**Background**

Small 200 mm wafer lines clean in batches of one cassette. After the last bath the wafers must be rinsed with deionised (DI) water and dried without spots. They need a floor-standing spin rinse dryer for one cassette, loaded from the front. The maker builds wet process equipment from fabricated plastic and machined stainless steel. It has two fitters and no moulding plant.

**Goals**

- Rinse and dry 25 wafers in 10 minutes or less, two shifts a day.
- End the rinse only when the run-off reaches 15 MΩ·cm.
- Nothing rubs or sheds particles in the chamber.
- The cassette always comes to rest upright.
- The chamber cannot be opened until rotation has ended, even if power fails. An emergency stop to IEC 60204-1 ends rotation within 30 s.
- 40 machines a year, at a factory cost below €30,000 each. Dedicated tooling below €10,000 in all.

**Constraints**

- Cassette: low-profile, 203 mm long, 233 mm over its flanges, 152.5 mm high, 25 slots at 6.35 mm pitch, 2.5 kg full.
- At most 600 mm wide, and 950 mm deep with handles and connections. Dry mass at most 200 kg.
- Loading height 900 to 1,200 mm.
- Machines stand side by side, so all service is from front, rear or top. Routine service leaves the building's lines connected.
- DI water at 2.4 to 2.8 bar in 9.53 mm tube, at most 8 L/min. Nitrogen at 2.4 to 2.8 bar in 9.53 mm tube, at most 200 L/min. Air above 4 bar in 6 mm tube.
- Drain pipe 48.3 mm, exhaust tube 50 mm.
- One 230 V, 16 A single-phase supply with an IEC C20 inlet.

---

**Spinning one cassette about its own middle**

The load decides the layout. I want about 2,800 rpm to throw water off: at the edge of a 200 mm wafer that is 0.1 m × (293 rad/s)² = 8,600 m/s², nearly 900 g. At that speed every millimetre of offset counts.

A carousel with the cassette beside the axis would fit in 600 mm. But a 2.5 kg load only 100 mm off centre pulls with 2.5 × 0.1 × 293² = 21 kN, and needs an equal counterweight. If the wafers turn about their own centres instead, the load's centre of mass lies 14.5 mm off the axis, and the pull is 3.1 kN. Small welded weights, with the rods above the cassette, balance that.

I set the wafers 2 mm below the axis on purpose. Rotation then presses them into their slots, and overcomes gravity when 0.002 × ω² exceeds 9.81, at about 670 rpm. So I rinse at 700 rpm. Two rods in PVDF sleeves stand 1.5 mm from the wafers and keep them from crossing the axis before that.

With a level axis only friction would hold the cassette in. I raise the axis 10° toward the door. Gravity then pushes the cassette toward its stops with 2.5 × 9.81 × sin 10° = 4.3 N, and the bowl drains to the rear. At 20° the front would lean back another 85 mm, out of the electrical bay.

The cage is 316L, 296 mm across, in a bowl of 320 mm bore. Radially, the closest fixed part is the ionising nozzle, 8.7 mm outside that diameter. A 14 mm tie rod at 113 mm radius loads itself with about 12 N/mm at top speed, or 2.6 kN over its 220 mm, so a hoop backs the rods just past mid-length. The parts are laser-cut, sawn and turned, welded together, then machined true at the pilot and balanced.

**Driving it, and stopping upright**

A belt would put the motor beside the spindle, but adds side pull and dust. A 750 W brushless motor in line, through a disc coupling, ends about 20 mm short of the rear cover, so the direct drive fits. Two 6208 bearings carry the shaft outside the bowl.

I estimate the load's inertia at 0.2 kg m². At the motor's rated 2.39 N m, braking takes 0.2 × 293 / 2.39 = 25 s. The energy goes into a resistor.

Holding an exact angle with so much inertia on a direct motor asks a lot of a position loop. The drive only has to stop within 50° of upright. An air cylinder then presses a roller onto a cam with 160 N. The ramp falls 0.15 mm per degree, which gives about 1.4 N m and turns the rotor into a notch. A spring lifts the roller, so lost air cannot drop it onto a running cam.

**Keeping water in and particles out**

Nothing may rub in the chamber, so the first barrier at the hub is a nitrogen-purged labyrinth with 0.4 mm radial gap. Behind it a weep hole drains what passes. Only then comes a PTFE lip, running at 7.3 m/s on a hardened 420 sleeve.

A compressed door gasket about 1 m round, at 1 N/mm, would ask the operator for 1 kN. I use an inflatable FKM tyre instead. Let down, it clears the bowl by 1.5 mm, and by about 0.9 mm as the door swings; at 2 bar it closes the gap radially. Its air comes through the upper hinge pin, so no hose crosses the hinge. A spring shoots the lock bolt behind a pin on the door, and a solenoid draws it only at standstill. It therefore stays locked without power.

The bowl shell is 3 mm 316L, rolled and welded. A plastic shell would insulate the wafers from the two heating pads outside. Eight nozzles of 0.85 L/min spray water, and eight of 16 L/min blow nitrogen heated to 70 °C. Their PVDF manifolds are milled and gun drilled. The window is polycarbonate, which softens near 145 °C; clear PVC would work close to its softening temperature in 70 °C gas. It still needs a hot test.

The run-off passes a drain box, where a weir keeps the resistivity probe under water. Four identical diaphragm valves switch the media; springs shut them.

**A chamber that comes out forwards**

With neighbours on both sides, the bowl and spindle cannot be serviced in place from the side. Bowl, door, spindle and motor share one welded cradle, about 70 kg by estimate. It stands on two slide rails over four rubber mounts, and slides forward onto a trolley after the fascia and rear cover are off and its lines, plugs and four screws are undone.

Water equipment goes below, the chamber at standing height, and the electrics above a welded deck. Four 40 mm posts with 440 mm between them, inside 10 mm walls, make the cabinet 540 mm wide.

The cabinet is 10 mm polypropylene (PP), routed and hot-gas welded. It weighs 9 kg/m², against 12 for 1.5 mm stainless, and the maker's own welders can make the deck's seams watertight. PP is too soft to carry the spindle, so a 304 stand does that. Its posts and top side rails have 3 mm walls and the ties 2 mm, which saves over 6 kg. PP panels on the stand have 9 mm holes for M5 screws, because they grow far more than steel.

The water, nitrogen, air, drain and exhaust lines pass a low plate at the rear that stays on the stand. The panel above it comes off without touching them.

At 40 a year the cost limits rule out moulded covers. Plates are routed, lasered or milled, and round parts turned. The door seal is the one part that needs a mould. Motor, drive, cylinder, bearings, lock, heaters, nozzles, regulators and switchgear are bought.

**Order of assembly**

The stand is welded first, then takes the tray, drain box, valve plate and slide rails. On the bench, the bearing housing goes on the cradle and the bowl over its spigot. The shaft enters from the rear; seal plate, hub and rotor go in through the bowl's mouth. The module's wiring is tied on and the door hung. The cabinet is lowered over the stand, the module slides in, the wired electrical plate drops in from above, and the covers close it. Two fitters can work on module and stand in parallel.

**Checking against the brief**

- Batch time: I expect 8 minutes; to be tested. So is two-shift duty.
- Run-off of 15 MΩ·cm: measured by the probe; to be tested.
- Clean chamber: no two parts of the machine rub there while it spins. But the cassette slides on its rails at loading, and below 670 rpm the wafers can drop 1.5 mm onto the sleeves and back at each turn, as the cassette can by its 1 mm of play below about 250 rpm. That misses the brief: will the buyer allow it, or must the cage clamp both? Particle counts are to be tested.
- Upright rest: in a normal cycle 1.4 N m against an estimated 0.5 N m of drag; to be tested. After an emergency stop or a loss of air or power the roller stays up, so "always" is missed until the machine is restarted. Drive and roller must also turn it upright at an emergency stop, in the 5 s that braking leaves of the 30, which is to be timed. The safety relay cuts the positioner's solenoid at once. Still to be worked out are a circuit that feeds it until the rotor is upright, yet never lets the roller down on a running cam, and the size of an air reservoir for the cylinder.
- Access: the bolt overlaps the pin's head by 3.8 mm, and by an estimated 1.7 mm with the door lifted and warm. It is spring-shot, so it stays locked without power. Met in use; the lock's hand release lies behind the screwed fascia.
- Emergency stop: 25 s by calculation; to be tested. If mains fails there is no braking, so the 30 s is missed. The rotor coasts behind the locked door. A battery-backed 230 V supply, with a lockable switch, must carry drive, controls and positioner through the stop; its size is to be worked out, and so is a dry place for it, as the electrical bay is full.
- Width: met, 540 mm of 600. Depth: met, about 830 mm of 950 from handle to drain union.
- Loading height, 900 to 1,200 mm: met, 1,066 mm at the axis and about 950 mm where the cassette's base meets its rails.
- Dry mass: estimated at 150 to 175 kg, under the 200 kg allowed, but without the battery-backed supply, which may add 25 kg at most; to be weighed.
- Service access and connected lines: met for routine work. Removing the module does need its internal lines undone.
- Water: 8 × 0.85 = 6.8 L/min at 2.4 bar, and 6.8 × √(2.8 / 2.4) = 7.3 L/min at 2.8 bar, plus a trickle of about 0.2: 7.5 of the 8 allowed. Met by the nozzles' rating; to be measured.
- Nitrogen: 128 L/min through the nozzles as rated, and roughly 35 through two 0.8 mm bleeds. Reckoned like the bleeds, the nozzles' 0.9 mm bores would pass 35 × 4 × (0.9 / 0.8)² = 177 and bring the total to 212, over the 200 allowed. I therefore set the regulator to 2.4 bar, which gives 212 × 3.4 / 3.8 = 190; to be measured, and set lower if the total is still over 200. The purge that blows the water manifold empty misses the limit: the eight 1.2 mm water nozzles would pass 35 × 4 × (1.2 / 0.8)² × 3.4 / 3.8 = 282, and the bleeds 31 more. The purge line needs an orifice, whose size is to be worked out.
- Supply: 2,500 W / 230 V = 10.9 A of 16. Met. The water, gas, air, drain, exhaust and mains connections match those given.
- Cost and tooling: not costed; parts, labour and the mould are to be priced before release. Routed PP, bought drives and a single mould serve both limits.

Two weak spots remain. The rotor is balanced for a full cassette and must never run empty: 3.1 kN at the load becomes about 11 kN at the front bearing. A vibration switch has to stop it at the 700 rpm of the rinse, where the pull is 16 times smaller. The controller lets the drive go faster only after a rinse without a trip. A 200 mm wafer passes the lower guide bars by only 3.5 mm, so the cassette must be thin or open there. Its fit is not proven, and a full-height cassette will not turn in this bowl.

The circuit and air reservoir for the upright stop, the purge line's orifice and the battery-backed supply are not yet in the model that follows. They hold up its release, and so do the buyer's answer on the sliding cassette and the dropping wafers, the pricing, the cassette's fit, the window's hot test and the vibration limit, which is to be found at 700 rpm, and no faster, with empty and part-full loads.

design.py (build123d, millimetres) builds the pieces and their assembly, and ends with product, the parts list, where each made piece names the folder of its shop programs. Its other words: bodies: what moves as one, the first standing still; joins: how the copies of a body hold; joints: a tree, each at 0 in the pose drawn; after: joints that move first; holds_by: the pair that keeps a setting, or hand, or load; loose: taken away before the rest moves; stops: copies that meet at the end of a range; springs: their two ends; order: each copy with the way it comes from, and how far; show: about six seconds of the product at work; bends: pressed aside as the other moves; in_place: wound, tied or threaded where it sits; yearly: how many are made in a year; spec: the ratings, loads, sizes and flows of such a product; aside: pushed off its place meanwhile; drives: what moves each axis; tools: tool points with their payload; harnesses: wires and cables with their ends, holds and runs, cut to length. Part 1 of 8:

FILE: design.py
"""Spin rinse dryer for one cassette of 200 mm wafers: a floor cabinet with one front-loading bowl."""

from math import atan2, cos, degrees, hypot, radians, sin, sqrt, tan

from build123d import *


# ---------------------------------------------------------------- cabinet
WIDTH = 540
DEPTH = 740
SEAM = 800  # floor to the fascia's lower edge
SKIRT = 70  # floor to the cabinet's lower edge
TILT = 10  # the fascia leans back, and the bowl's axis rises, by this angle
SHEET = 10
EDGE = 1  # chamfer round the panels
JOINT = 0.5  # gap between panels
FASCIA_L = 507
FASCIA_LIFT = 1.5
FASCIA_RELIEF = (450, 460, 3)  # in its back, so that the sprung face plate has 4 to move in
AXIS_UP = 270  # along the fascia to the bowl's axis
OPENING = 185
OPENING_CORNER = 85
OPENING_R = 28
OPENING_EDGE = 2
CLEAT = 20
CLEAT_L = 440
CLEAT_PITCH = 185
FASCIA_CLEAT_UP = 255
REAR_CLEAT_Z = 1070
CAP_D = 15.5
CAP_H = 3
CAP_BORE = 11
CAP_PRESS = 0.4  # over its rib
SINK = 6.5
FLOAT_HOLE = 9  # lets a PP panel grow on the welded stand
FLOAT_SINK = 19
FLOAT_WASHER = (15, 1.2)
NAME_W = 145
NAME_H = 46
NAME_T = 3
NAME_R = 2.5
NAME_AT = (-196.5, 483)
TAG_AT = (-192.5, 31.5)  # studs for a rating tag
TAG_PITCH = (134.5, 41)
TAG_HEAD = (5.2, 2)
TAG_STUD = (3, 6)  # ISO 8746
TAG_DEEP = 7.5
BLIND_TAP = 7.2  # in a panel
HEAD_H = 157
HEADER_T = 20
CORNER_RELIEF = 3
PANEL_W = 396
PANEL_H = 128
PANEL_R = 6
PANEL_INSET = 5
LEDGE = 11
SCREEN = (128, 102)
SCREEN_CUT = (119, 93)
METER = (96, 48)
METER_CUT = (92, 45)
METER_AT = (-130.5, 0)
ROCKER = (25, 32)
ROCKER_CUT = (22, 30)
ROCKER_AT = (101, -25)
ROCKER_SWING = 16
ROCKER_WALL = 3  # the panel is thinned to this behind the rocker
ROCKER_ROOM = (32, 40)
BEZEL_T = 6
CUT_R = 1.6  # in the corners of a cut-out
GRILLE_AT = (101, 31.5)
GRILLE_R = 9.5
GRILLE_W = 2.5
GRILLE_ARC = 34
GRILLE_SLOTS = 4
GRILLE_RECESS = (26, 5)  # behind the grille
BUZZER_PITCH = 40
LAMP_X = 154
LAMP_PITCH = 40
LAMP_ROOM = 34  # for a lamp's nut
LAMP_WALL = 5
BARREL = 22  # IEC 60947-5-1 mounting hole
BARREL_HOLE = 22.3
PULL_W = 80
PULL_H = 25
PULL_R = 5
PULL_DOWN = 109
PULL_HOOK = 20  # the fingers reach so far down behind the panel
CUP_T = 20
CUP_DEEP = 16
COVER_SENSOR = (36, 18, 13)
COVER_SENSOR_AT = 90  # along its cleat
COVER_SENSOR_PITCH = 22
REAR_SEAM = 500
UTILITY_SEAM = 215
UTILITY_TONGUE = (110, 415, 8)  # round the drain and exhaust pipes: width, top, corner radius
FAN_X = 30
FAN_PITCH = 71.5
FAN_T = 25
ISOLATOR_X = 120
ISOLATOR_PITCH = 36
ISOLATOR_HOLE = 12
INLET_X = 205
INLET_CUT = (33, 25)
INLET_PITCH = 42
VENT_X = -160
VENT_SLOT = (60, 6)
VENT_PITCH = (70, 10)
VENT_ROWS = 7
MOTOR_VENT_SLOT = (90, 6)
MOTOR_VENTS = (110, 16, 3, 6)  # pitches and counts
MOTOR_VENT_UP = 465
GROMMET = 32
RISER_Y = 680  # a cable duct on each wall of the wet bay

# ---------------------------------------------------------------- door and buttons
DOOR = 172.5  # half the door's width
DOOR_CORNER = 78.5
DOOR_R = 25
DOOR_EDGE = 2
DOOR_FRONT = 14
DOOR_T = 15
DOOR_SINK = 5
DOOR_SWING = 177
DOOR_HEEL = 4  # chamfer behind the hinge edge, which swings past the bowl ring
PORT_D = 177
PORT_MOUTH = 190
PORT_BEVEL = 30
WINDOW_D = 314
WINDOW_T = 20
WINDOW_SEAT = 300
WINDOW_LIP = 4
WINDOW_PCD = 252
WINDOW_SINK_D = 9.5
WINDOW_TAP = 12
HINGE = 55
HINGE_W = 57.5
HINGE_R = 21
HINGE_HEEL_R = 4
NOTCH_R = 5
HINGE_GAP = 3
HINGE_SCREW_AT = 146
HINGE_SCREW_PITCH = 28.5
HINGE_SINK = 8
HINGE_SINK_D = 10
HINGE_DOWEL = (4, 12)  # two set each block on the face plate
HINGE_DOWEL_X = -128
HINGE_DOWEL_DEEP = 7
PIN_D = 8
PIN_IN = 20
THRUST_WASHER = (14, 8.2)
PIN_PLAY = 0.06
PIN_PRESS = 0.08
PIN_KNURL = 8  # length, next to the door
PIN_RING_ZS = (-10, 18)  # one seals in the door and one in the block
PIN_GROOVE = (5.6, 2)
AIR_BORE = 3
AIR_WAY = 5
PLUG_D = 4
PLUG_DEEP = 5
AIR_PORT_Y = 141
STEM_AT = (-143, 60)  # inflation stem of the door seal
STEM_D = 5
STEM_L = 5
STEM_PRESS = 0.4
STEM_BORE = 2
PIN_RING = (5.5, 1.5)
PIN_LEAD = (1.5, 20, 0.5)  # lead-in for each of these O-rings, ISO 3601-2: length, angle, radius of its edges
HANDLE_X = 160.5
HANDLE_L = 118
HANDLE_W = 11
HANDLE_H = 30
HANDLE_LEG = 18
HANDLE_BAR = 11
HANDLE_R = 4
HANDLE_CORNER = 4
HANDLE_EDGE = 3
HANDLE_SINK_D = 8
HANDLE_TAP = 12
SENSOR_AT = (161, 75)
SENSOR_THREAD = (12, 1)
BUFFER_AT = (146, 96)
LOCK_AT = (161, -75)  # the guard lock lies behind the face plate, and its pin behind the door
LOCK_HOLE = 21
LOCK_HOLE_OFF = 1.5  # outward, where the pin swings in and the warm door grows to
LOCK_PIN = (16, 6)  # head and neck
LOCK_SCREWS = [(-3, -20), (-3, 38)]
LOCK_XS = (-11, 16)
LOCK_H = 32
LOCK_EAR = 4
LOCK_BOLT = (12, 4.2, 24, 6, 12)  # width, ends, lower and upper face: it clears the neck by 1.2 and catches 3.8 of the head
LOCK_TRAVEL = 6
LOCK_TAP = 10
MAGNET = (8, 3)
MAGNET_SEAT = (8.1, 5)  # a plug is welded in over the magnet
BUTTON_X = 166
ESTOP_Y = 164
STOP_Y = -142
START_Y = -183
ESTOP_HOLE = 60
BUTTON_SLOT = 37
ESTOP_TRAVEL = 4
BUTTON_TRAVEL = 3

# ---------------------------------------------------------------- bowl and cradle; z runs out along the axis from the fascia's face
FACE_Z = -11
FACE_T = 6
FACE_W = 440
FACE_H = 450
FACE_R = 10
BORE = 320
WALL = 3
RING_D = 330
RING_NECK = 327  # the face plate sits on its shoulder
RING_Z = -2.5
RING_L = 22.5
RING_STEP = FACE_Z - FACE_T - RING_Z
RING_OUTSIDE = [(RING_NECK - 1, 0), (RING_NECK, -0.5), (RING_NECK, RING_STEP), (RING_D, RING_STEP), (RING_D, -RING_L)]
RING_INSIDE = [(BORE + 1, 0), (BORE, -1), (BORE, -RING_L)]
TYRE_D = 317  # the door seal, let down
TYRE_WALL = 2
TYRE_CROWN = 1.5
BEAD_RING_D = 307
WELD_GAP = 0.4  # round what is welded into the shell
SOCKET_PLAY = 0.2  # of a ring or pipe that is welded into a plate
BACK_T = 12
PILOT = 80
TROUGH_ANGLE = 11
TROUGH_W = 40
TROUGH_R = 4
TROUGH_Z = -40
DRAIN_R = 169
DRAIN_HOLE = 30
STUB_D = 40
STUB_WALL = 1.5
STUB_L = 63
STUB_IN = 3
DRAIN_EAR = (54, 52, 10)  # closes the trough: width, height, corner radius
HOSE_WALL = 4
HOSE_LAP = 30
HOSE_R = 60
SPRAY_ANGLE = 50
SPRAY_Z = -162
SPRAY_L = 240
SPRAY_W = 40
SPRAY_SCREW_PITCH = 30
PAD_T = 12
GASKET_FREE = 2
GASKET_T = 1.6  # as squeezed in its pocket
GASKET_LOOP = (21.6, 16)  # outer and inner width
GASKET_POCKET = 22
MANIFOLD_T = 33
MANIFOLD_FLOAT_HOLE = 5.5  # lets the warm PVDF grow on its steel pad, away from the middle pair of screws
MANIFOLD_WASHER = (9, 4.3, 0.8)
NOZZLES = 8
NOZZLE_PITCH = 26
NOZZLE_HOLE = 15  # passes the nozzle's lock nut
NOZZLE_THREAD = 10
NOZZLE_STUD = 6.5  # thread left outside for the seal, the lock nut and a turn of aiming
NOZZLE_SEAL = (12, 8, 1)
NOZZLE_NUT = (8, 12, 4)  # thread, across flats, height
PAD_TAP = 9
BACK_TAP = 7.5
BOSS_D = 32  # for the static eliminator
BOSS_H = 16
GALLERY = 8
GALLERY_L = 218
BULKHEAD_T = 10
CRADLE_W = 390
CHEEK_T = 5
CHEEK_R = 6.5
CHEEK_FOOT = 38
CHEEK_LAP = 10  # past the bulkhead
CHEEK_TAIL = 40  # height of its rear end
FRONT_BAR = 20
FACE_SPACER = (16, 6.6, 5)  # nominal length: each is faced to its own gap, 1 to 9
FACE_SCREW_PITCH = 110
BOWL_SCREW_PITCH = (170, 140)
BOWL_SCREW_Y = -25
BULKHEAD_LOW = -205
BULKHEAD_KEEL = (60, 9)  # half the width of its lowest edge, and its rise from there over the cheeks' feet
BULKHEAD_SHOULDER = -20
BULKHEAD_TOP = (55, 115)
BULKHEAD_CORNER = 10
SHAKE_SWITCH_AT = (-108, -15)
SLING_D = 35
SLING_YS = (160, 420)
SLING_UP = 65
MOUNT_X = 175
MOUNT_YS = (75, 510)
MOUNT_D = 40
MOUNT_H = 30
MOUNT_TAP = 11
MOUNT_WASHER = (16, 8.4, 1.6)
TRACK = (50, 30, 6)  # angle of the slide rails
TRACK_PLAY = 2  # beside each cheek
TRACK_SCREW_OFF = 32  # past each mount
TRACK_END = 14  # past each screw

# ---------------------------------------------------------------- rotor and spindle
ROTOR_Z = -268
ROTOR_D = 296
ROTOR_T = 8
CAGE_L = 220
SPIGOT = 35
ROTOR_PCD = 186
INNER_SCREW_X = 58
SAFETY_WASHER = {4: (7, 4.3, 0.5), 6: (10, 6.4, 0.7)}
TOP_RPM = 2800
POCKET_R = 105  # takes a low-profile 200 mm cassette, 233 over its flanges; a full-height one would not turn in this bowl
POCKET_FACET = 25  # degrees: the ring's opening runs straight along each rail's face, so that it passes whatever the rails take
CASSETTE_H = 152.5
CASSETTE_PLAY = 1  # in height; the cage is welded round a steel master of the pocket, which holds the rods to 0.2
GUIDE_W = 25
GUIDE_T = 10
GUIDE_HOLE = 12
GUIDE_HOLE_PITCH = 20
GUIDE_ANGLES = (0, 50, 130, 180, 230, 310)
ROD_D = 14
TENON = 8
TIE_AT = (103, -47)
FOOT_AT = (60, -113)
FOOT_FLAT = 5
FOOT_COLLAR = 6  # the cassette stops against it
HOLD_DOWN_X = 112  # two more foot rods, turned over, lie above the cassette's flanges along their whole length
WAFER_D = 200
WAFER_OFF = 2  # the seated wafers lie so far below the axis
WAFER_PLAY = 1.5  # to the sleeves: more than the cassette can lift, and less than WAFER_OFF
KEEP_X = 25
KEEP_D = 12
KEEP_TAP = 14
SLEEVE_D = 15
SLEEVE_GRIP = 0.1
SLEEVE_GROWTH = 2  # end play
RETAINER = (80, 40)
RETAINER_T = 4
RETAINER_SCREW_AT = (30, 126)
WAFER_WAY = 205
FLANGE_WAY = (238, 6)  # for the cassette's flanges: width, corner radius
WAY_R = 4
LEAD_IN = 3  # round the ring's mouth
RING_CLAMPS = (218, 152)  # holes by which the ring is screwed down on the mill and in the welding jig
HOOP_Z = 125
HOOP_T = 10
HOOP_PLAY = 0.2
HOOP_CHORD = 127
HOOP_R = 60
SADDLE_W = 22
SADDLE_BACK = 2
SADDLE_R = 3
LOAD_KG = 2.5  # a cassette with 25 wafers
LOAD_OFF = 14.5  # its centre of mass lies so far below the axis
LOAD_L = 203
BALANCE = (62, 20, 20)
RING_WEIGHT = (11, 20, 20)
BALANCE_Y = 132
TRIM = (27, 12, 10)
TRIM_Y = -133
DRIVE_D = 206
DRIVE_T = 14
DRIVE_RIM = 8
DRIVE_CONE = (130, 170)
RUN_GAP = 2
HUB_D = 60
HUB_L = 53
HUB_SINK = 2
HUB_LEAD = (58, 2)  # leads the hub into the seal plate
SEAL_SLEEVE = (50, 14.5)
SEAL_SLEEVE_LEAD = (46, 3.5)
SEAL_SLEEVE_PRESS = 0.03
WEEP_AT = -0.5  # under the hub's rear edge, which throws the water off
HOUSING_WEEP_D = 6
SHAFT_SEAL = (72, 8)  # DIN 3760
SHAFT_SEAL_AT = -13
SHAFT_SEAL_PRESS = 0.1
PILOT_CAP = (44, 4)  # its flange, sunk in the drive plate
PILOT_CAP_ROOM = (18, 6)  # for the draw bolt's head
DRAW_TAP = 20
JACK_THREAD = 10  # a screw in it pushes the hub off its taper
KEY_AT = 24
BEARING_AT = -16
SEAL_D = 206
SEAL_T = 12
SEAL_PCD = 130
SEAL_GAP = 0.4
SEAL_MOUTH = 2  # clears the hub's weld
SEAL_PILOT = 6
PURGE_Y = 92
PURGE_DEEP = 7
PURGE_L = 73
PURGE_WAY_DEEP = 6.3
PURGE_HOLE = 18
LABYRINTH = (3, 3)
LABYRINTH_AT = (PURGE_DEEP, 13)
SEAL_SINK_D = 10
SEAL_RING = (95, 2.5)
SEAL_GROOVE = (3.4, 2)
PORT_RING = (5, 1.5)
PORT_SEAT = (8, 1.2)
NOSE_D = 39.8  # at the hub's rear face
NOSE_TAPER = 10  # 1 in 10 on the diameter
NOSE_L = 49
SLIP_PLAY = 0.02
KEY = (10, 8, 32, 5)  # DIN 6885: width, height, length, depth in the shaft
KEY_PLAY = 0.3
BEARING = (40, 80, 18)  # two 6208
BEARING_LANDS = (52.6, 67.4)
BALLS = (12, 9)  # diameter and number
BEARING_SHIELD = 1
BEARING_FIT = 0.01  # k5
BEARING_SPAN = 80
WAVE_SPRING = (79, 70, 0.8)
WAVES = 4
WAVE_H = 4  # as fitted
WAVE_PRESS = 0.2
COLLAR_D = 48
TAIL_D = 19
SHAFT_NUT = (58, 9)  # self-locking, sized as DIN 981 KM8
NUT_THREAD_L = 12
NUT_PITCH = 1.5
RELIEF = (37.7, 3)  # DIN 76
KEY_HOLE = 10  # lets a hexagon key through
HOUSING_D = 120
HOUSING_FLANGE = 160
FLANGE_T = 12
HOUSING_PCD = 140
HOUSING_THROAT = 70
HOUSING_SPIGOT = 15  # passes through the bulkhead and centres the bowl
BELL_L = 85
BELL_PCD = 102
BELL_SINK = 27
BELL_SINK_D = 11
BELL_TAP = 14
MOTOR_TAP = 12
REGISTER = 3
MOTOR_SQUARE = 80  # 80 frame
MOTOR_L = 115
MOTOR_PILOT = 70
MOTOR_PCD = 90
MOTOR_SHAFT = 35
MOTOR_FLANGE = 10
COUPLING = (44, 48)
CLAMP_ANGLE = 60
CLAMP_OFF = 17

# ---------------------------------------------------------------- stop positioner; heights count from the spindle's axis
CAM_D = 66
CAM_T = 8
CAM_HUB = (30, 11)
CAM_KEY = (6, 6, 14, 3.5)  # DIN 6885
CAM_FLANK = 45
CAM_LIP = 26  # height at which the flanks of the notch meet the ramps
CAM_R = 6.5
CAM_RAMP = (55, 32)  # degrees to each side, and radius of its arc: the roller falls 0.15 a degree, and turns the rotor with 1.3 to 1.5 N m
CAM_HOLES = (12, 24)  # they balance ramp and notch: diameter, radius
CAM_HOLE_ANGLES = (18, 55)
ROLLER = (16, 11)  # yoke track roller NATR5
ROLLER_SIDES = (12.5, 12, 1.5)  # its side washers: diameter, width over both, thickness
ROLLER_RACE = 10
ROLLER_PIN = (5, 18)
ROLLER_PLAY = 0.04
DOWEL_PRESS = 0.02
ROLLER_UP = 44
ROLLER_DROP = 14
PLUNGER_D = 20
PLUNGER_PLAY = 0.1
PLUNGER_ENDS = (38, 84)
FORK = (12.1, 55)  # width, and height of its root
DOG_UP = 62  # a screw's tip in a groove keeps the plunger from turning
DOG_GROOVE = (4.5, 3.5)
SLIDE_SQUARE = 38
SLIDE_SPIGOT = 28
SLIDE_ENDS = (37, 56, 90)  # end of the spigot, seat on the bell, seat of the cylinder
SLIDE_SINK = (8, 14)
SLIDE_TAP = 12
CYLINDER = (40, 54, 26)  # ISO 21287, bore 25: square, length, pitch of the holes
CYLINDER_SINK = 4
CYLINDER_ROD = (10, 8, 12)  # diameter, thread and its length
STROKE = 15

# ---------------------------------------------------------------- stand
TUBE = 40
TUBE_WALL = 3  # posts and top rails, which carry the process module
TIE_WALL = 2  # the rails that tie them
TUBE_R = 5
WELD_VENT = 3
RIVET_NUT = (7, 9, 10.5)  # M5, countersunk: hole, head, length as set
RIVET_BULGE = (9.5, 1.5)
FOOT_T = 12
STAND_TOP = 760
SHELF_TOP = 240
BAR_W = 50
BAR_T = 10
CARRIER_PITCH = 400
SIDE_SCREW_ZS = (140, 415, 690)
REAR_SCREW_ZS = (110, 185, 260, 415, 570, 645, 720)
CATCH_ZS = (165, 665)
CATCH_PITCH = 32
CATCH_W = 16
STRIKE_D = 24
STRIKE_T = 4
INNER_W = 430
ANCHOR_REACH = 48
TRAY_T = 20
TRAY_DEEP = 14
TRAY_RIM = 10
TRAY_END = 15  # to each side of its screws
TRAY_R = 15
TRAY_BAY = (360, 80, 310)  # the basin runs on between the rear screws, under the inlets: width, length, middle
TRAY_DRAIN_Y = 285
TRAY_DRAIN_L = 50
PLATE_R = 5

# ---------------------------------------------------------------- water, gas and air
LINE_D = 9.53  # 3/8 inch tube
LINE_BORE = 6.35
LINE_R = 40
SOCKET = 14
LINK_L = 60
AIR_TUBE = (6, 4)
AIR_LINK_L = 46
G14 = (13.16, 1.337)  # ISO 228 G1/4
G12 = (20.96, 1.814)  # ISO 228 G1/2
PORT_DEEP = 12
FITTING_RING = (13, 1.5)
BOSS_RING = (21, 2)
PUSH_FITTING_L = 18
PUSH_RING = (5, 1)
FITTING_L = 28
UNION_L = 30
UNION_THREAD = (20, 1.5)
AIR_THREAD = (14, 1)
UNION_NUT = 7
INLINE_L = 80
TEE_L = 37
FILTER_L = 100
FINAL_FILTER_L = 84
INLET_VALVE_L = 72
INLET_COIL = (60, -30)  # top of the inlet valve's coil: height, and depth behind the plate's face
ORIFICE = {"water": 1.2, "gas": 0.9, "bleed": 0.8, "trickle": 0.5}
TRICKLE_WAY = 4
TRICKLE_X = -42  # on the drain box
BLEED_PITCH = 11
EAR_PITCH = 56
EAR_T = 6
VALVE_PLATE_Y = 200
STAND_OFF = 20
INLET_Z = 175
FLOW_SWITCH_Y = 480
RISER_Z = 690
AIR_X = 12.5
WAY_X = 60
WAY_Z = 687
REGULATOR_Z = 286
FILTER_Z = 408
RINSE_Z = 413
GAS_BLOCK_Z = 545
SOLENOID_AT = (50, 382)
SOLENOID_PITCH = 15
SOLENOID_REACH = 38
STATIONS = ("rinse", "door seal", "purge", "bleed", "positioner", "dry")
SEAL_SWITCH_AT = (-55, 608)
SEAL_SWITCH_L = 60
SEAL_SWITCH_PITCH = 34
SEAL_SWITCH_UP = 7  # its air way, over the valve plate
LEAK_AT = (-88, 193)
BLOCK_YS = (-27, 35)  # of both valve blocks, from the middle of a seat
BLOCK_SCREW_IN = 8
WATER_BLOCK_ENDS = (-38, 38)
GAS_BLOCK_ENDS = (-189, 56)
GAS_INLET = 30
GAS_GALLERY = 10
SWITCH_XS = (-34, 34)  # one reads the gallery; the other reads the outlet of the dry valve, by a cross way
SENSE_Y = 18
BLEED_X = -96
HEATER_Y = -65
HEATER_L = 240
HEATER_OFF = 86
HEATER_PITCH = (58, 100)
GLAND_PITCH = 26
BOX_W = 120
BOX_YS = (400, 640)
BOX_H = 160
WEIR_H = 50
WEIR_Y = 490
WEEP_D = 7
BAFFLE_Y = 590
BOX_TOP_W = 180
HATCH_L = 108  # ahead of the hanging baffle, from wall to wall
HATCH_R = 6
HATCH_LAP = 13
HATCH_PITCH = (160, 80)
HATCH_GASKET = (8, 3, 2)  # width, free and squeezed thickness
BASKET = (116, 70, 28)
BASKET_WALL = 3
BASKET_R = 9
BASKET_HOLE = 3
BASKET_GRID = (8, 8, 13, 7)  # pitches and counts
BASKET_UP = 72  # just over the water, which the weir holds back
BASKET_PLAY = 1
BASKET_LEDGE = (78, 12, 4)  # length, height, and the lip that keeps the basket under the pipe
OUTLET_D = 48.3  # 1 1/2 inch drain
OUTLET_UP = 28
DRAIN_UNION_D = 80
EXHAUST_D = 50
EXHAUST_WALL = 3
EXHAUST_UP = 120
PIPE_WALL = 3.7
PIPE_L = 150
DOWN_PIPE_L = 415
PROBE_UP = 34
RAMP_FALL = 1.5

# ---------------------------------------------------------------- diaphragm valves; heights count from the face of their block
VALVE_LIFT = 2
SEAT_D = 11
SEAT_BORE = 7
SEAT_H = 2
CHAMBER_D = 30
OUTLET_OFF = 11
DIAPHRAGM = (39, 8)
DIAPHRAGM_T = 1.2  # its rim, as clamped
DIAPHRAGM_HUB = 2.4
DIAPHRAGM_SQUEEZE = 0.05
RIM_RING = (33, 2)
RIM_GROOVE = (37.4, 32, 1.5)  # in the block, under the rim: outer and inner diameter, depth
HUB_RING = (8, 1.5)
HUB_GROOVE = (12, 1.15)  # in the hub, over the poppet: diameter, depth
WEB = (26, 14, 0.5)  # outer and inner diameter, thickness: 2.8 bar lifts the stem with 88 N
DISH = 2  # the hub lies so far below the rim, and the web is flat at about half lift
TONGUE = (35, 1.5)  # on the rim, in a groove of the bonnet: inner diameter, height
POPPET_D = 14
POPPET_T = 4
POPPET_FLATS = (12, 3)  # across, and height
POPPET_STUD = (6, 12)
POPPET_RELIEF = (4.4, 2.5)  # DIN 76
BONNET_D = 54
BONNET_PCD = 46
BONNET_ZS = (5, 14, 32)  # room for the diaphragm, floor of the cylinder, top
BONNET_TAP = 10
BREATHER = (2, 3.5, 15)  # diameter, height, depth
PILOT_UP = 17
SPOT_FACE = (13, 1)
PISTON_D = 32
PISTON_ROD = 12
PISTON_PLAY = 0.2
PISTON_ZS = (20, 27)
PISTON_RING = (28.5, 2)
PISTON_GROOVE = (28.7, 2.8)
ROD_RING = (9.5, 1.5)
ROD_GROOVE = (9.6, 2)
ROD_RING_UP = 7.5
SPRING_BOSS = (16, 3)
TELLTALE_D = 8
TELLTALE_FLATS = (6, 6)  # across, and height
VALVE_CAP_H = 20
VALVE_SPRING = (22, 2.5, 3.5)  # outside, wire, active coils: 158 N on the seat, against 275 N from 4 bar under the piston
SPRING_FREE = 34
SPRING_FITTED = 22

# ---------------------------------------------------------------- electrical bay
CHASSIS = (470, 540)
CHASSIS_Y = 390
CHASSIS_T = 5
SPACER_H = 5
RAIL_L = 400  # EN 60715 top-hat rail
RAIL_H = 7.5
RAIL_YS = (-150, 10)
RAIL_PITCH = 380
DUCT_W = 30
DUCT_H = 40
DUCT_L = 410
DUCT_X = 220
DUCT_YS = (-70, 90)
FRONT_DUCT_Y = -235
FRONT_DUCT_H = 30  # passes under the meter
DUCT_FLOOR = 2
SLOT_W = 8
SLOT_UP = 8
SLOT_PITCH = 12.5
STAND_DUCT_Y = 460
STAND_DUCT_OPEN = (80, 105)  # fingers are broken out so far: on top at its rear end, and below at its front end
SERVO_AT = (45, 190)
SERVO_L = 130
SERVO_PITCH = 180
RESISTOR_X = 30  # on the rear mount bar
RESISTOR_BODY = (155, 40, 20)
RESISTOR_PITCH = 170
LINE_FILTER_AT = (175, 190)
LINE_FILTER_L = 90
LINE_FILTER_PITCH = 110
BOARD_AT = (-140, 190)
BOARD = (120, 90)
BOARD_PLUGS = {"supply": (-43, -36), "controller": (-12, -36), "ioniser": (18, -36), "heat demand": (30, -36), "heater relay": (42, -36),
               "leak sensor": (-42, 36), "solenoids": (-12, 36), "inlet valve": (14, 36), "supply switch": (26, 36), "heater switch": (42, 36)}
EARTH_AT = (-66, 165)
SHOULDER_H = 40
ENTRY_H = 18
TIER_HS = (12, 30)  # of the entries, where a unit has two tiers of terminals
TIER_STEP = (9, 22)  # the upper tier stands back by so much, from this height
BODY_IN = 18  # from a unit's ends to its tall middle
GLAND_H = 25
BOARD_T = 1.6
BOARD_R = 2
PILLAR_H = 10
LUG_T = 1.5
STRIPS = {  # the net of each terminal block from left to right, the lower deck first; blocks of one net are bridged
    "Signal terminals": (["GND"] * 10 + ["SUPPLY"] * 12,
                         ["PSU_24V"] * 6 + ["SAFE"] * 2 + "DOOR_1 DOOR_2 SUPPLY SEALED SUPPLY FLOWING ESTOP_1 ESTOP_2 LID_1 LID_2 LID_2 LID_1 REAR_1 REAR_2".split()),
    "Mains terminals": ("L_HEAT L_HEAT N_HEAT N_HEAT L_PAD L_PAD L L N N".split() + ["PE"] * 5,),
}
STRIP_ENDS = {name: [" / ".join(" ".join(f"{level * len(deck) + k + 1}{end}" for k in range(len(deck))) for level, deck in enumerate(decks)) for end in "ab"]
              for name, decks in STRIPS.items()}  # block 7 has the clamps 7a in front and 7b behind
RAIL_UNITS = {  # rail, place along it, width, length, height; the terminals in front and behind from left to right, as lower tier / upper tier
    "Controller": (0, -128, 130, 90, 75, "24V 0V C0 Q0 Q1 Q2 Q3 Q4 Q5 Q6 Q7 C1 Q8 Q9 Q10 Q11 Q12 Q13 Q14 Q15 - -",
                   "COM I0 I1 I2 I3 I4 I5 I6 I7 I8 I9 I10 I11 I12 I13 I14 I15 - A B SH -"),
    "Safety relay": (0, -44, 22.5, 99, 100, "47 48 57 58 / 23 24 S22 S34", "13 14 37 38 / A1 A2 S12 S21"),
    "Door relay": (0, -19, 22.5, 99, 100, "13 14 23 24 / A1 A2 - -", "S11 S12 S21 S22 / 33 34 - -"),
    "Temperature controller": (0, 19, 45, 90, 85, "24V 0V RUN VO O1 R1 O2 R2", "- P1 M1 S1 P2 M2 S2 -"),
    "Standstill monitor": (0, 60, 22.5, 99, 100, "13 14 23 24 / A1 A2 - -", "U V W"),
    "Gas heater relay": (0, 94, 22.5, 90, 100, "A1 A2", "L1 T1"), "Bowl heater relay": (0, 131, 22.5, 90, 100, "A1 A2", "L1 T1"),
    "Power supply": (0, 175, 40, 90, 100, "P1 P2 M1 M2", "L N PE"),
    "Signal terminals": (1, -135, 114, 74, 44, *STRIP_ENDS["Signal terminals"]),
    "Contactor": (1, -44, 45, 77, 86, "2 4 6 8 / A2 22 - -", "1 3 5 7 / A1 21 - -"),
    "Drive breaker": (1, 3, 36, 85, 70, "1 3", "2 4"), "Heater breaker": (1, 41, 36, 85, 70, "1 3", "2 4"), "Main breaker": (1, 79, 36, 85, 70, "2 4", "1 3"),
    "Mains terminals": (1, 147, 93, 56, 44, *STRIP_ENDS["Mains terminals"]),
}

# ---------------------------------------------------------------- what carries the wiring
SIGNAL_ENTRY = 3.5
POWER_ENTRY = 5
TAB = (0.8, 8)  # thickness, length
COLLAR_H = 10  # of a round socket
PLUGGABLE = (3.81, 7.5, 7)  # pitch, height and depth of a header
RJ45 = (12, 7, 14)
MICRO_FIT = (19, 7, 7)  # 2 x 6 poles
MOTOR_SOCKET = 11  # half the width of its elbow
DECK_SOCKET = (73, 43, 29)
DECK_SOCKET_FLANGE = 5
DECK_SOCKET_PITCH = (83, 32)
DECK_SOCKET_CUT = (66, 36)
DECK_SOCKET_R = 6
DECK_SOCKET_X = 135  # signals left, heaters right
DECK_SOCKET_Y = 690
SIGNAL_CONTACTS = (6.5, 4.5, 7, 6)  # pitches and counts
HEATER_CONTACTS = (8, 8, 6, 3)
DECK_GLAND_XS = (-22, 50)  # encoder and motor
DECK_GLAND_Y = 696
GLAND_THREAD = (16, 1.5)
GLAND_GRIP = (6.9, 10)  # bore and length of its seal
CABLE_WAY_X = -190  # in the valve plate
BRIDGE_AT = (50, 185)  # its middle and its upper face, from the bowl's axis
BRIDGE_W = 50
BRIDGE_T = 2
BRIDGE_R = 3
BRIDGE_LANE = 17
BRIDGE_SCREW_PITCH = 24
BRIDGE_SCREW_YS = (203, 96)  # on the face plate and on the bulkhead
BRIDGE_END = 9  # past its screws
BRIDGE_TIE_ZS = (-90, -190, -290)
BRIDGE_LEG_TIE = 140
TIE_SLOT = (4, 6)
TIE_SLOT_R = 1
TIE_MOUNT = (16, 22, 9)
FIXING_T = 2  # of a tie mount or clip, under its screw
CLIP_BORE = 4.2
CLIP_T = 1
CLIP_REACH = 9
FACE_EARTH_AT = (165, 205)
BOND_AT = (108, 48)  # on the bulkhead
CHEEK_FIXINGS = ((412, 32, 90), (490, 47, 120))
TIES = {  # tie mounts on each plate: place, and the bundle's angle to the plate's y
    "face plate": {"by the lock": (209, -70, 0), "by the door sensor": (209, 70, 0), "by the mushroom": (209, 160, 0), "over the bowl": (105, 205, 90)},
    "bulkhead": {"tubes below": (97, -170, 0), "tubes above": (97, 5, 0), "by the vibration switch": (-60, 88, -30), "by the left pad": (-178, -55, 0),
                 "keel left": (-120, -130, 90), "keel middle": (0, -130, 90), "by the right pad": (182, -65, 0)},
    "right cheek": dict(zip(("right cheek front", "right cheek rear"), CHEEK_FIXINGS)),
    "valve plate": {"top left": (-110, 728, 90), "top right": (55, 728, 90), "over the tee": (LEAK_AT[0], 585, 0), "under the tee": (LEAK_AT[0], 470, 0),
                    "over the manifold": (70, 630, 0)},
    "valve plate back": {"probe above": (-170, 570, 0), "probe below": (-110, 355, 35)},
    "rear post": {"post above": (0, 515, 0), "post below": (0, 315, 0)},  # alike from either end
    **{f"{side} riser": {f"{side} riser foot": (-CLEAT_PITCH, 0, 90), f"{side} riser head": (CLEAT_PITCH, 0, 90)} for side in ("left", "right")},  # under the ducts' screws
}
CLIPS = {  # P-clips for a single cable or tube, likewise
    "face plate": {"seal tube left": (-115, 209, -90), "seal tube right": (-15, 209, -90)},
    "left cheek": dict(zip(("left cheek front", "left cheek rear"), CHEEK_FIXINGS)),
    "valve plate": {"leak sensor clip": (LEAK_AT[0] - CLIP_REACH, 270, 0)},
    "mounting plate": {"fan clip": (-63, 255, 180)},
}
LANES = {  # each harness's place in the bay's ducts: its side duct, how far off the middle, how high over the plate, and the length that it needs to turn
    "Control": (-1, -5, 15, 17), "Signal socket": (-1, -5, 27, 12), "Stand": (-1, 7, 15, 30), "Lid sensor": (-1, 9, 25, 20), "Drive data": (-1, 9, 30, 25),
    "Fan": (-1, 3, 22, 20), "Power": (1, -4, 17, 16), "Supply": (1, 8, 14, 16), "Standstill sense": (1, -9, 29, 14), "Heater socket": (1, 6, 27, 32),
    "Braking resistor": (1, 3, 30, 22), "Rear sensor": (1, 10, 20, 20),
}
LINK_LANES = (-6, 2, -2, 6, -4, 0, 4)  # off the middle, for wires that stay in one duct
LINK_DOWN = 7  # under its top
LAMP_TURNS = (0, 0, 180)  # the upper lamp takes its wires from the other side
STUB_OUT = 9  # a wire leaves its clamp straight for so far
DRESSED_L = 100  # a longer straight needs the duct to hold it
SWEEP = 14  # a wide bend cuts its corner by so much
FORK_REACH = 45  # wires leave a trunk together, for terminals so far along the duct

# ---------------------------------------------------------------- sizes that follow
SIN, COS = sin(radians(TILT)), cos(radians(TILT))
INSIDE, REAR = WIDTH / 2 - SHEET, DEPTH - SHEET
HEAD_Y, HEAD_Z = FASCIA_L * SIN, SEAM + FASCIA_L * COS
TOP, BAY_Y = HEAD_Z + HEAD_H, HEAD_Y + HEADER_T
BAY_L, BAY_MID = REAR - BAY_Y, (REAR + BAY_Y) / 2
CLEAT_X, POST_X, POST_YS = INSIDE - CLEAT / 2, INSIDE - TUBE / 2, (SHEET + TUBE / 2, REAR - TUBE / 2)
CATCH_X, CROSS_L, SIDE_L = INSIDE - TUBE - CATCH_W / 2, 2 * POST_X - TUBE, POST_YS[1] - POST_YS[0] - TUBE
DOOR_BACK, PIN_X, PIN_Z = DOOR_FRONT - DOOR_T, DOOR_T / 2 - DOOR, DOOR_FRONT - DOOR_T / 2
NOTCH, HINGE_T = DOOR - HINGE - HINGE_GAP, DOOR_FRONT - FACE_Z
TRACK_X, TRACK_Y, TRACK_Z = CRADLE_W / 2 + CHEEK_T + TRACK_PLAY + TRACK[2], sum(MOUNT_YS) / 2, STAND_TOP + BAR_T + MOUNT_H
CHEEK_SCREW_YS, CHEEK_Z = (MOUNT_YS[0] - TRACK_SCREW_OFF, MOUNT_YS[1] + TRACK_SCREW_OFF), TRACK_Z + TRACK[2]
TRACK_L = CHEEK_SCREW_YS[1] - CHEEK_SCREW_YS[0] + 2 * TRACK_END
BEAD_RING_H = WINDOW_T - WINDOW_LIP - 2 * TYRE_WALL
KEEP_AT = (KEEP_X, WAFER_PLAY - WAFER_OFF + sqrt(((WAFER_D + SLEEVE_D) / 2) ** 2 - KEEP_X ** 2))
POCKET_TOP = FOOT_AT[1] + FOOT_FLAT + CASSETTE_H + CASSETTE_PLAY
HOLD_DOWN_AT, SLEEVE_WALL = (HOLD_DOWN_X, POCKET_TOP + FOOT_FLAT), (SLEEVE_D - KEEP_D + SLEEVE_GRIP) / 2

DRIVE_Z = ROTOR_Z - ROTOR_T
SEAL_Z = DRIVE_Z - DRIVE_T - RUN_GAP
BACK_Z = SEAL_Z - SEAL_T
BULKHEAD_Z = BACK_Z - BACK_T
HOUSING_Z = BULKHEAD_Z - BULKHEAD_T
SHELL_Z = RING_Z - RING_L
SHOULDER_Z = DRIVE_Z - DRIVE_T + HUB_SINK - HUB_L  # the hub's rear face
SHAFT_SEAL_Z = SHOULDER_Z + SHAFT_SEAL_AT
KEY_D, TIP_D, HUB_END_D = (NOSE_D - z / NOSE_TAPER for z in (KEY_AT, NOSE_L, HUB_L))
SEAL_SLEEVE_BORE = BEARING[0] + BEARING_FIT - SEAL_SLEEVE_PRESS
TAPER_START = (NOSE_D - BEARING[0] - BEARING_FIT) * NOSE_TAPER
BEARING_ZS = (SHOULDER_Z + BEARING_AT - BEARING[2], SHOULDER_Z + BEARING_AT - BEARING[2] - BEARING_SPAN)
COLLAR_ZS = (BEARING_ZS[0] - SHOULDER_Z, BEARING_ZS[1] + BEARING[2] - SHOULDER_Z)  # on the shaft
RELIEF_Z, THREAD_END_Z = COLLAR_ZS[1] - BEARING[2] - 1, COLLAR_ZS[1] - BEARING[2] - NUT_THREAD_L
BELL_Z = BEARING_ZS[1] - WAVE_H - REGISTER
CAM_Z = SHOULDER_Z + THREAD_END_Z - CAM_HUB[1] - CAM_T / 2
MOTOR_Z = BELL_Z - BELL_L
COUPLING_Z = MOTOR_Z + MOTOR_SHAFT + 2
PAD_R = sqrt((BORE / 2) ** 2 - (SPRAY_W / 2) ** 2)
GALLERY_UP, NOZZLE_ROW = PAD_T + MANIFOLD_T / 2, (NOZZLES - 1) * NOZZLE_PITCH
LINE_X, LINE_Y = (PAD_R + GALLERY_UP) * sin(radians(SPRAY_ANGLE)), (PAD_R + GALLERY_UP) * cos(radians(SPRAY_ANGLE))
DRAIN_X, DRAIN_Y = DRAIN_R * sin(radians(TROUGH_ANGLE)), -DRAIN_R * cos(radians(TROUGH_ANGLE))
TROUGH_FLOOR, TROUGH_LIP = DRAIN_R + DRAIN_HOLE / 2, sqrt((BORE / 2 + WALL) ** 2 - (TROUGH_W / 2) ** 2)
GAS_X, FLOW_Y, BOX_Z = LINE_X + GAS_INLET, VALVE_PLATE_Y - STAND_OFF, SHELF_TOP + SHEET
BOX_L, BOX_MID = BOX_YS[1] - BOX_YS[0], sum(BOX_YS) / 2
HATCH_Y, BASKET_Y = BAFFLE_Y - HATCH_L / 2, BOX_YS[0] + SHEET + BASKET_PLAY + BASKET[1] / 2
SHELF_YS = (BOX_YS[0] + SHEET, BOX_YS[1] - SHEET)
TRAY_BASINS = [(INNER_W - 2 * TRAY_RIM, POST_YS[1] - POST_YS[0] - 2 * TRAY_END, 0), TRAY_BAY]
PORT_CONE, CLIP_UP = (PORT_MOUTH - PORT_D) / 2 / tan(radians(PORT_BEVEL)), CLIP_BORE / 2 + CLIP_T
PURGE_X, SEAT_Z, OUTLET_L = GAS_BLOCK_ENDS[0] + BLOCK_YS[1], -DISH - DIAPHRAGM_HUB - POPPET_T, BLOCK_YS[1] - OUTLET_OFF + 1
GAS_GALLERY_L, SENSE_DEEP, PISTON_MID = GAS_BLOCK_ENDS[1] - PURGE_X + 2, BLOCK_YS[1] - SENSE_Y + 3, sum(PISTON_ZS) / 2

PITCH = {3: 0.5, 4: 0.7, 5: 0.8, 6: 1, 8: 1.25, 10: 1.5, 12: 1.75}
CORE = {3: 2.5, 4: 3.3, 5: 4.2, 6: 5, 8: 6.8, 10: 8.5, 12: 10.2}
CLEAR = {3: 3.4, 4: 4.5, 5: 5.5, 6: 6.6, 8: 9}
REAM_STOCK, DRILL_POINT = 0.2, 118
PX, NX, PY, NY, PZ, NZ = (1, 0, 0), (-1, 0, 0), (0, 1, 0), (0, -1, 0), (0, 0, 1), (0, 0, -1)
SIDES = (-1, 1)
CUT = Mode.SUBTRACT


# ================================================================ places
def at(x, y, z=0, way=PZ):
    """A place whose z points along way; on an upright face its y points up."""
    return Location(Plane((x, y, z), x_dir={PX: PY, NX: NY, PY: NX}.get(way, PX), z_dir=way))


def spots(points, z=0, way=PZ):
    return [at(x, y, z, way) for x, y in points]


def circle_of(pcd, count, start=0):
    return [(pcd / 2 * cos(radians(start + 360 * k / count)), pcd / 2 * sin(radians(start + 360 * k / count))) for k in range(count)]


def grid(dx, dy, nx=2, ny=2, centre=(0, 0)):
    return [(centre[0] + dx * (i - (nx - 1) / 2), centre[1] + dy * (j - (ny - 1) / 2)) for i in range(nx) for j in range(ny)]


def on(frame, places):
    return [frame * place for place in places]


def point(frame, x, y, z):
    return (frame * Pos(x, y, z)).position


def terminal_row(place, pitch, names):
    """Terminals side by side, by their names; the z of each points out along its wire. A dash leaves a place empty."""
    names = names.split()
    return {name: place * Pos(x, 0) for name, (x, _) in zip(names, grid(pitch, 0, len(names), 1)) if name != "-"}


def rail_terminals(name):
    """The rows of a rail unit's terminals, each with its pitch and with the height of the screws over it."""
    rail, x, w, length, height, *ends = RAIL_UNITS[name]
    rows = []
    for side, names in zip(SIDES, ends):
        tiers = [(0, TIER_HS[0], TIER_STEP[1]), (TIER_STEP[0], TIER_HS[1], SHOULDER_H)] if "/" in names else [(0, ENTRY_H, SHOULDER_H)]
        for tier, (back, z, top) in zip(names.split("/"), tiers):
            pitch = w / len(tier.split())
            rows.append((terminal_row(at(0, side * (length / 2 - back), z, PY if side > 0 else NY), -side * pitch, tier), pitch, top - z))
    return rows


FASCIA = Location((0, 0, SEAM), (90 - TILT, 0, 0))
BOWL = FASCIA * Pos(0, AXIS_UP, 0)
OUT, SLOPE = Vector(0, -COS, SIN), Vector(0, SIN, COS)  # out along the bowl's axis, and up the fascia
HEAD = at(0, HEAD_Y, HEAD_Z + HEAD_H / 2, NY)
REAR_WALL = at(0, DEPTH, HEAD_Z + HEAD_H / 2, PY)
LEAF = BOWL * Pos(0, 0, DOOR_FRONT)
FACE = BOWL * Pos(0, 0, FACE_Z)
ROTOR = BOWL * Pos(0, 0, ROTOR_Z)
SHAFT = BOWL * Pos(0, 0, SHOULDER_Z)
POSITIONER = BOWL * at(0, 0, CAM_Z, PY)
VALVES = at(0, VALVE_PLATE_Y, 0, NY)
WATER, GAS = VALVES * Pos(-LINE_X, RINSE_Z, STAND_OFF), VALVES * Pos(LINE_X, GAS_BLOCK_Z, STAND_OFF)
HEATER = BOWL * Pos(LINE_X, HEATER_Y, HOUSING_Z) * Rot(0, 180, 0)
BAY = Pos(0, CHASSIS_Y, HEAD_Z + SHEET + SPACER_H + CHASSIS_T)
SPRAYS = [BOWL * Rot(0, 0, -side * SPRAY_ANGLE) * at(0, PAD_R, SPRAY_Z, PY) for side in SIDES]  # water left, nitrogen right

# hole patterns, each in the plane of the pieces that share it
FASCIA_HOLES = grid(2 * CLEAT_X, CLEAT_PITCH, 2, 3, (0, FASCIA_CLEAT_UP))
LID_HOLES = grid(2 * CLEAT_X, CLEAT_PITCH, 2, 3)
DECK_HOLES, SOCKET_HOLES = grid(2 * DUCT_X, 0, 2, 1, (0, RISER_Y)), grid(2 * DECK_SOCKET_X, 0, 2, 1, (0, DECK_SOCKET_Y))
SOCKET_SCREWS = [p for centre in SOCKET_HOLES for p in grid(*DECK_SOCKET_PITCH, centre=centre)]
DECK_GLAND_HOLES = [(x, DECK_GLAND_Y) for x in DECK_GLAND_XS]
SENSOR_SEAT, SENSOR_HOLES = at(CLEAT / 2, COVER_SENSOR_AT, -CLEAT / 2, PX), grid(COVER_SENSOR_PITCH, 0, 2, 1)
LID_MAGNET, REAR_MAGNET = (at((CLEAT + COVER_SENSOR[2]) / 2 - CLEAT_X, y + COVER_SENSOR_AT, -SHEET, NZ) for y in (0, REAR_CLEAT_Z - REAR_SEAM))
DOOR_MAGNET = at(*SENSOR_AT, -DOOR_T, NZ)
DUCT_SCREWS = grid(2 * CLEAT_PITCH, 0, 2, 1)
TAG_HOLES = grid(*TAG_PITCH, centre=TAG_AT)
PANEL_HOLES = grid((PANEL_W - 2 * PANEL_INSET) / 3, PANEL_H - 2 * PANEL_INSET, 4, 2)
LAMP_HOLES = grid(0, LAMP_PITCH, 1, 3, (LAMP_X, 0))
BUZZER_HOLES = grid(BUZZER_PITCH, 0, 2, 1, GRILLE_AT)
SIDE_HOLES = [(y, z) for y in POST_YS for z in SIDE_SCREW_ZS]
UTILITY_HOLES, SERVICE_HOLES, COVER_POST_HOLES = ([(side * POST_X, z) for side in SIDES for z in zs] for zs in (REAR_SCREW_ZS[:2], REAR_SCREW_ZS[2:4], REAR_SCREW_ZS[4:]))
COVER_CLEAT_HOLES = grid(2 * CLEAT_X, CLEAT_PITCH, 2, 3, (0, REAR_CLEAT_Z))
FAN_HOLES = grid(FAN_PITCH, FAN_PITCH, centre=(-FAN_X, 0))
ISOLATOR_HOLES = grid(ISOLATOR_PITCH, ISOLATOR_PITCH, centre=(-ISOLATOR_X, 0))
INLET_HOLES = grid(INLET_PITCH, 0, 2, 1, (-INLET_X, 0))
STRIKE_HOLES = [(side * CATCH_X, z) for side in SIDES for z in CATCH_ZS]
WINDOW_HOLES = circle_of(WINDOW_PCD, 6)
HANDLE_HOLES = grid(0, HANDLE_L - HANDLE_LEG, 1, 2, (HANDLE_X, 0))
HINGE_HOLES = {side: grid(0, HINGE_SCREW_PITCH, 1, 2, (-HINGE_SCREW_AT, side * HINGE_SCREW_AT)) for side in SIDES}
HINGE_DOWELS = {side: grid(0, HINGE_SCREW_PITCH, 1, 2, (HINGE_DOWEL_X, side * HINGE_SCREW_AT)) for side in SIDES}
FACE_DOWELS = HINGE_DOWELS[1] + HINGE_DOWELS[-1]
PIN_SEATS = [at(PIN_X, NOTCH, -DOOR_T / 2, PY), at(PIN_X, -NOTCH, -DOOR_T / 2, NY)]
BLOCK_SEATS = {side: at(PIN_X, side * (DOOR - HINGE), -DOOR_T / 2, way) for side, way in zip(SIDES, (PY, NY))}
BLOCK_PORT, DOOR_CROSS_WAY, STEM_SOCKET = at(PIN_X, AIR_PORT_Y, -HINGE_T, NZ), at(-DOOR, STEM_AT[1], -DOOR_T / 2, NX), at(*STEM_AT, -DOOR_T, NZ)
BRIDGE_FRONT_HOLES, BRIDGE_REAR_HOLES = (grid(BRIDGE_SCREW_PITCH, 0, 2, 1, (BRIDGE_AT[0], y)) for y in BRIDGE_SCREW_YS)
BRIDGE_TIES = [at(*BRIDGE_AT, z, PY) for z in BRIDGE_TIE_ZS] + [at(BRIDGE_AT[0], BRIDGE_LEG_TIE, HOUSING_Z - BRIDGE_T, NZ)]
FIXING_HOLES = {plate: [(x, y) for table in (TIES, CLIPS) for x, y, turn in table.get(plate, {}).values()] for plate in {**TIES, **CLIPS}}
LOCK_SEAT, LOCK_PIN_SEAT = at(*LOCK_AT, -FACE_T, NZ) * Rot(0, 0, degrees(atan2(-LOCK_AT[1], LOCK_AT[0]))), at(*LOCK_AT, -DOOR_T, NZ)
LOCK_HOLES = [tuple(point(LOCK_SEAT, x, y, 0))[:2] for x, y in LOCK_SCREWS]
FACE_TAPS = [*HINGE_HOLES[1], *HINGE_HOLES[-1], (PIN_X, AIR_PORT_Y), BUFFER_AT, *LOCK_HOLES, FACE_EARTH_AT, *BRIDGE_FRONT_HOLES, *FIXING_HOLES["face plate"]]
BUTTON_HOLES = [(BUTTON_X, y) for y in (ESTOP_Y, STOP_Y, START_Y)]
FRONT_BAR_Y = (FRONT_BAR - FACE_H) / 2
FRONT_BAR_HOLES = grid(FACE_SCREW_PITCH, 0, 4, 1, (0, FRONT_BAR_Y))
BOWL_HOLES = grid(*BOWL_SCREW_PITCH, centre=(0, BOWL_SCREW_Y))
SEAL_HOLES = circle_of(SEAL_PCD, 8, 22.5)
HOUSING_HOLES = circle_of(HOUSING_PCD, 8, 22.5)
BELL_HOLES = circle_of(BELL_PCD, 6)
MOTOR_HOLES = circle_of(MOTOR_PCD, 4, 45)
PURGE_WAY = at(0, SEAL_D / 2, -PURGE_WAY_DEEP, PY)
HOUSING_WEEP = at(0, -HOUSING_D / 2, SHOULDER_Z + WEEP_AT - HOUSING_Z, NY)
BELL_PORTS = [Rot(0, 0, CLAMP_ANGLE) * at(0, HOUSING_D / 2, COUPLING_Z - BELL_Z + side * CLAMP_OFF, PY) for side in SIDES]
KEY_SEAT = at(0, KEY_D / 2 - KEY[3], KEY_AT, PY)
CAM_KEY_SEAT = at(0, TAIL_D / 2 - CAM_KEY[3], CAM_Z + CAM_HUB[1] / 2 - SHOULDER_Z, PY)
CAM_APEX = ROLLER_UP - ROLLER_DROP - ROLLER[0] / 2 / sin(radians(CAM_FLANK))
CAM_BALANCE = [(-CAM_HOLES[1] * cos(radians(angle)), side * CAM_HOLES[1] * sin(radians(angle))) for side in SIDES for angle in CAM_HOLE_ANGLES]
BELL_SEAT = at(0, SLIDE_ENDS[1], CAM_Z - BELL_Z, PY)
SLIDE_HOLES, CYLINDER_HOLES = ([(side * CYLINDER[2] / 2, way * side * CYLINDER[2] / 2) for side in SIDES] for way in SIDES)
DOG_SEAT, ROLLER_SEAT = at(SLIDE_SQUARE / 2, 0, DOG_UP, PX), at(0, PLUNGER_D / 2, ROLLER_UP, PY)
CYLINDER_PORT = at(-CYLINDER[0] / 2, 0, CYLINDER[1] - 7, NX)
GUIDE_HOLES = [at(GUIDE_W / 2, GUIDE_T / 2, z, PY) for z in range(GUIDE_HOLE_PITCH, CAGE_L, GUIDE_HOLE_PITCH)]
NOZZLE_HOLES = grid(0, NOZZLE_PITCH, 1, NOZZLES)
SPRAY_HOLES = grid(SPRAY_SCREW_PITCH, 2 * NOZZLE_PITCH, 2, 5)
SPRAY_FIXED_HOLES, SPRAY_FLOAT_HOLES = [(x, y) for x, y in SPRAY_HOLES if y == 0], [(x, y) for x, y in SPRAY_HOLES if y != 0]
HEATER_HOLES = grid(*HEATER_PITCH)
BULKHEAD_TAPS = [(LINE_X + x, HEATER_Y + y) for x, y in HEATER_HOLES] + [(-LINE_X, HEATER_Y), BOND_AT]  # gas heater and earths
BULKHEAD_TAPS += BRIDGE_REAR_HOLES + FIXING_HOLES["bulkhead"]
ROTOR_HOLES = circle_of(ROTOR_PCD, 4)
INNER_HOLES = grid(2 * INNER_SCREW_X, 0, 2, 1)
TIE_RODS, FOOT_RODS, HOLD_DOWNS, KEEP_RODS, RETAINER_HOLES = ([(side * x, y) for side in SIDES] for x, y in (TIE_AT, FOOT_AT, HOLD_DOWN_AT, KEEP_AT, RETAINER_SCREW_AT))
ROD_SEATS = TIE_RODS + FOOT_RODS + HOLD_DOWNS + KEEP_RODS
POST_WALL_HOLES = [at(TUBE / 2, 0, z - SKIRT, PX) for z in SIDE_SCREW_ZS]
POST_CATCH_HOLES = [at(-TUBE / 2, 0, z + side * CATCH_PITCH / 2 - SKIRT, NX) for z in CATCH_ZS for side in SIDES]
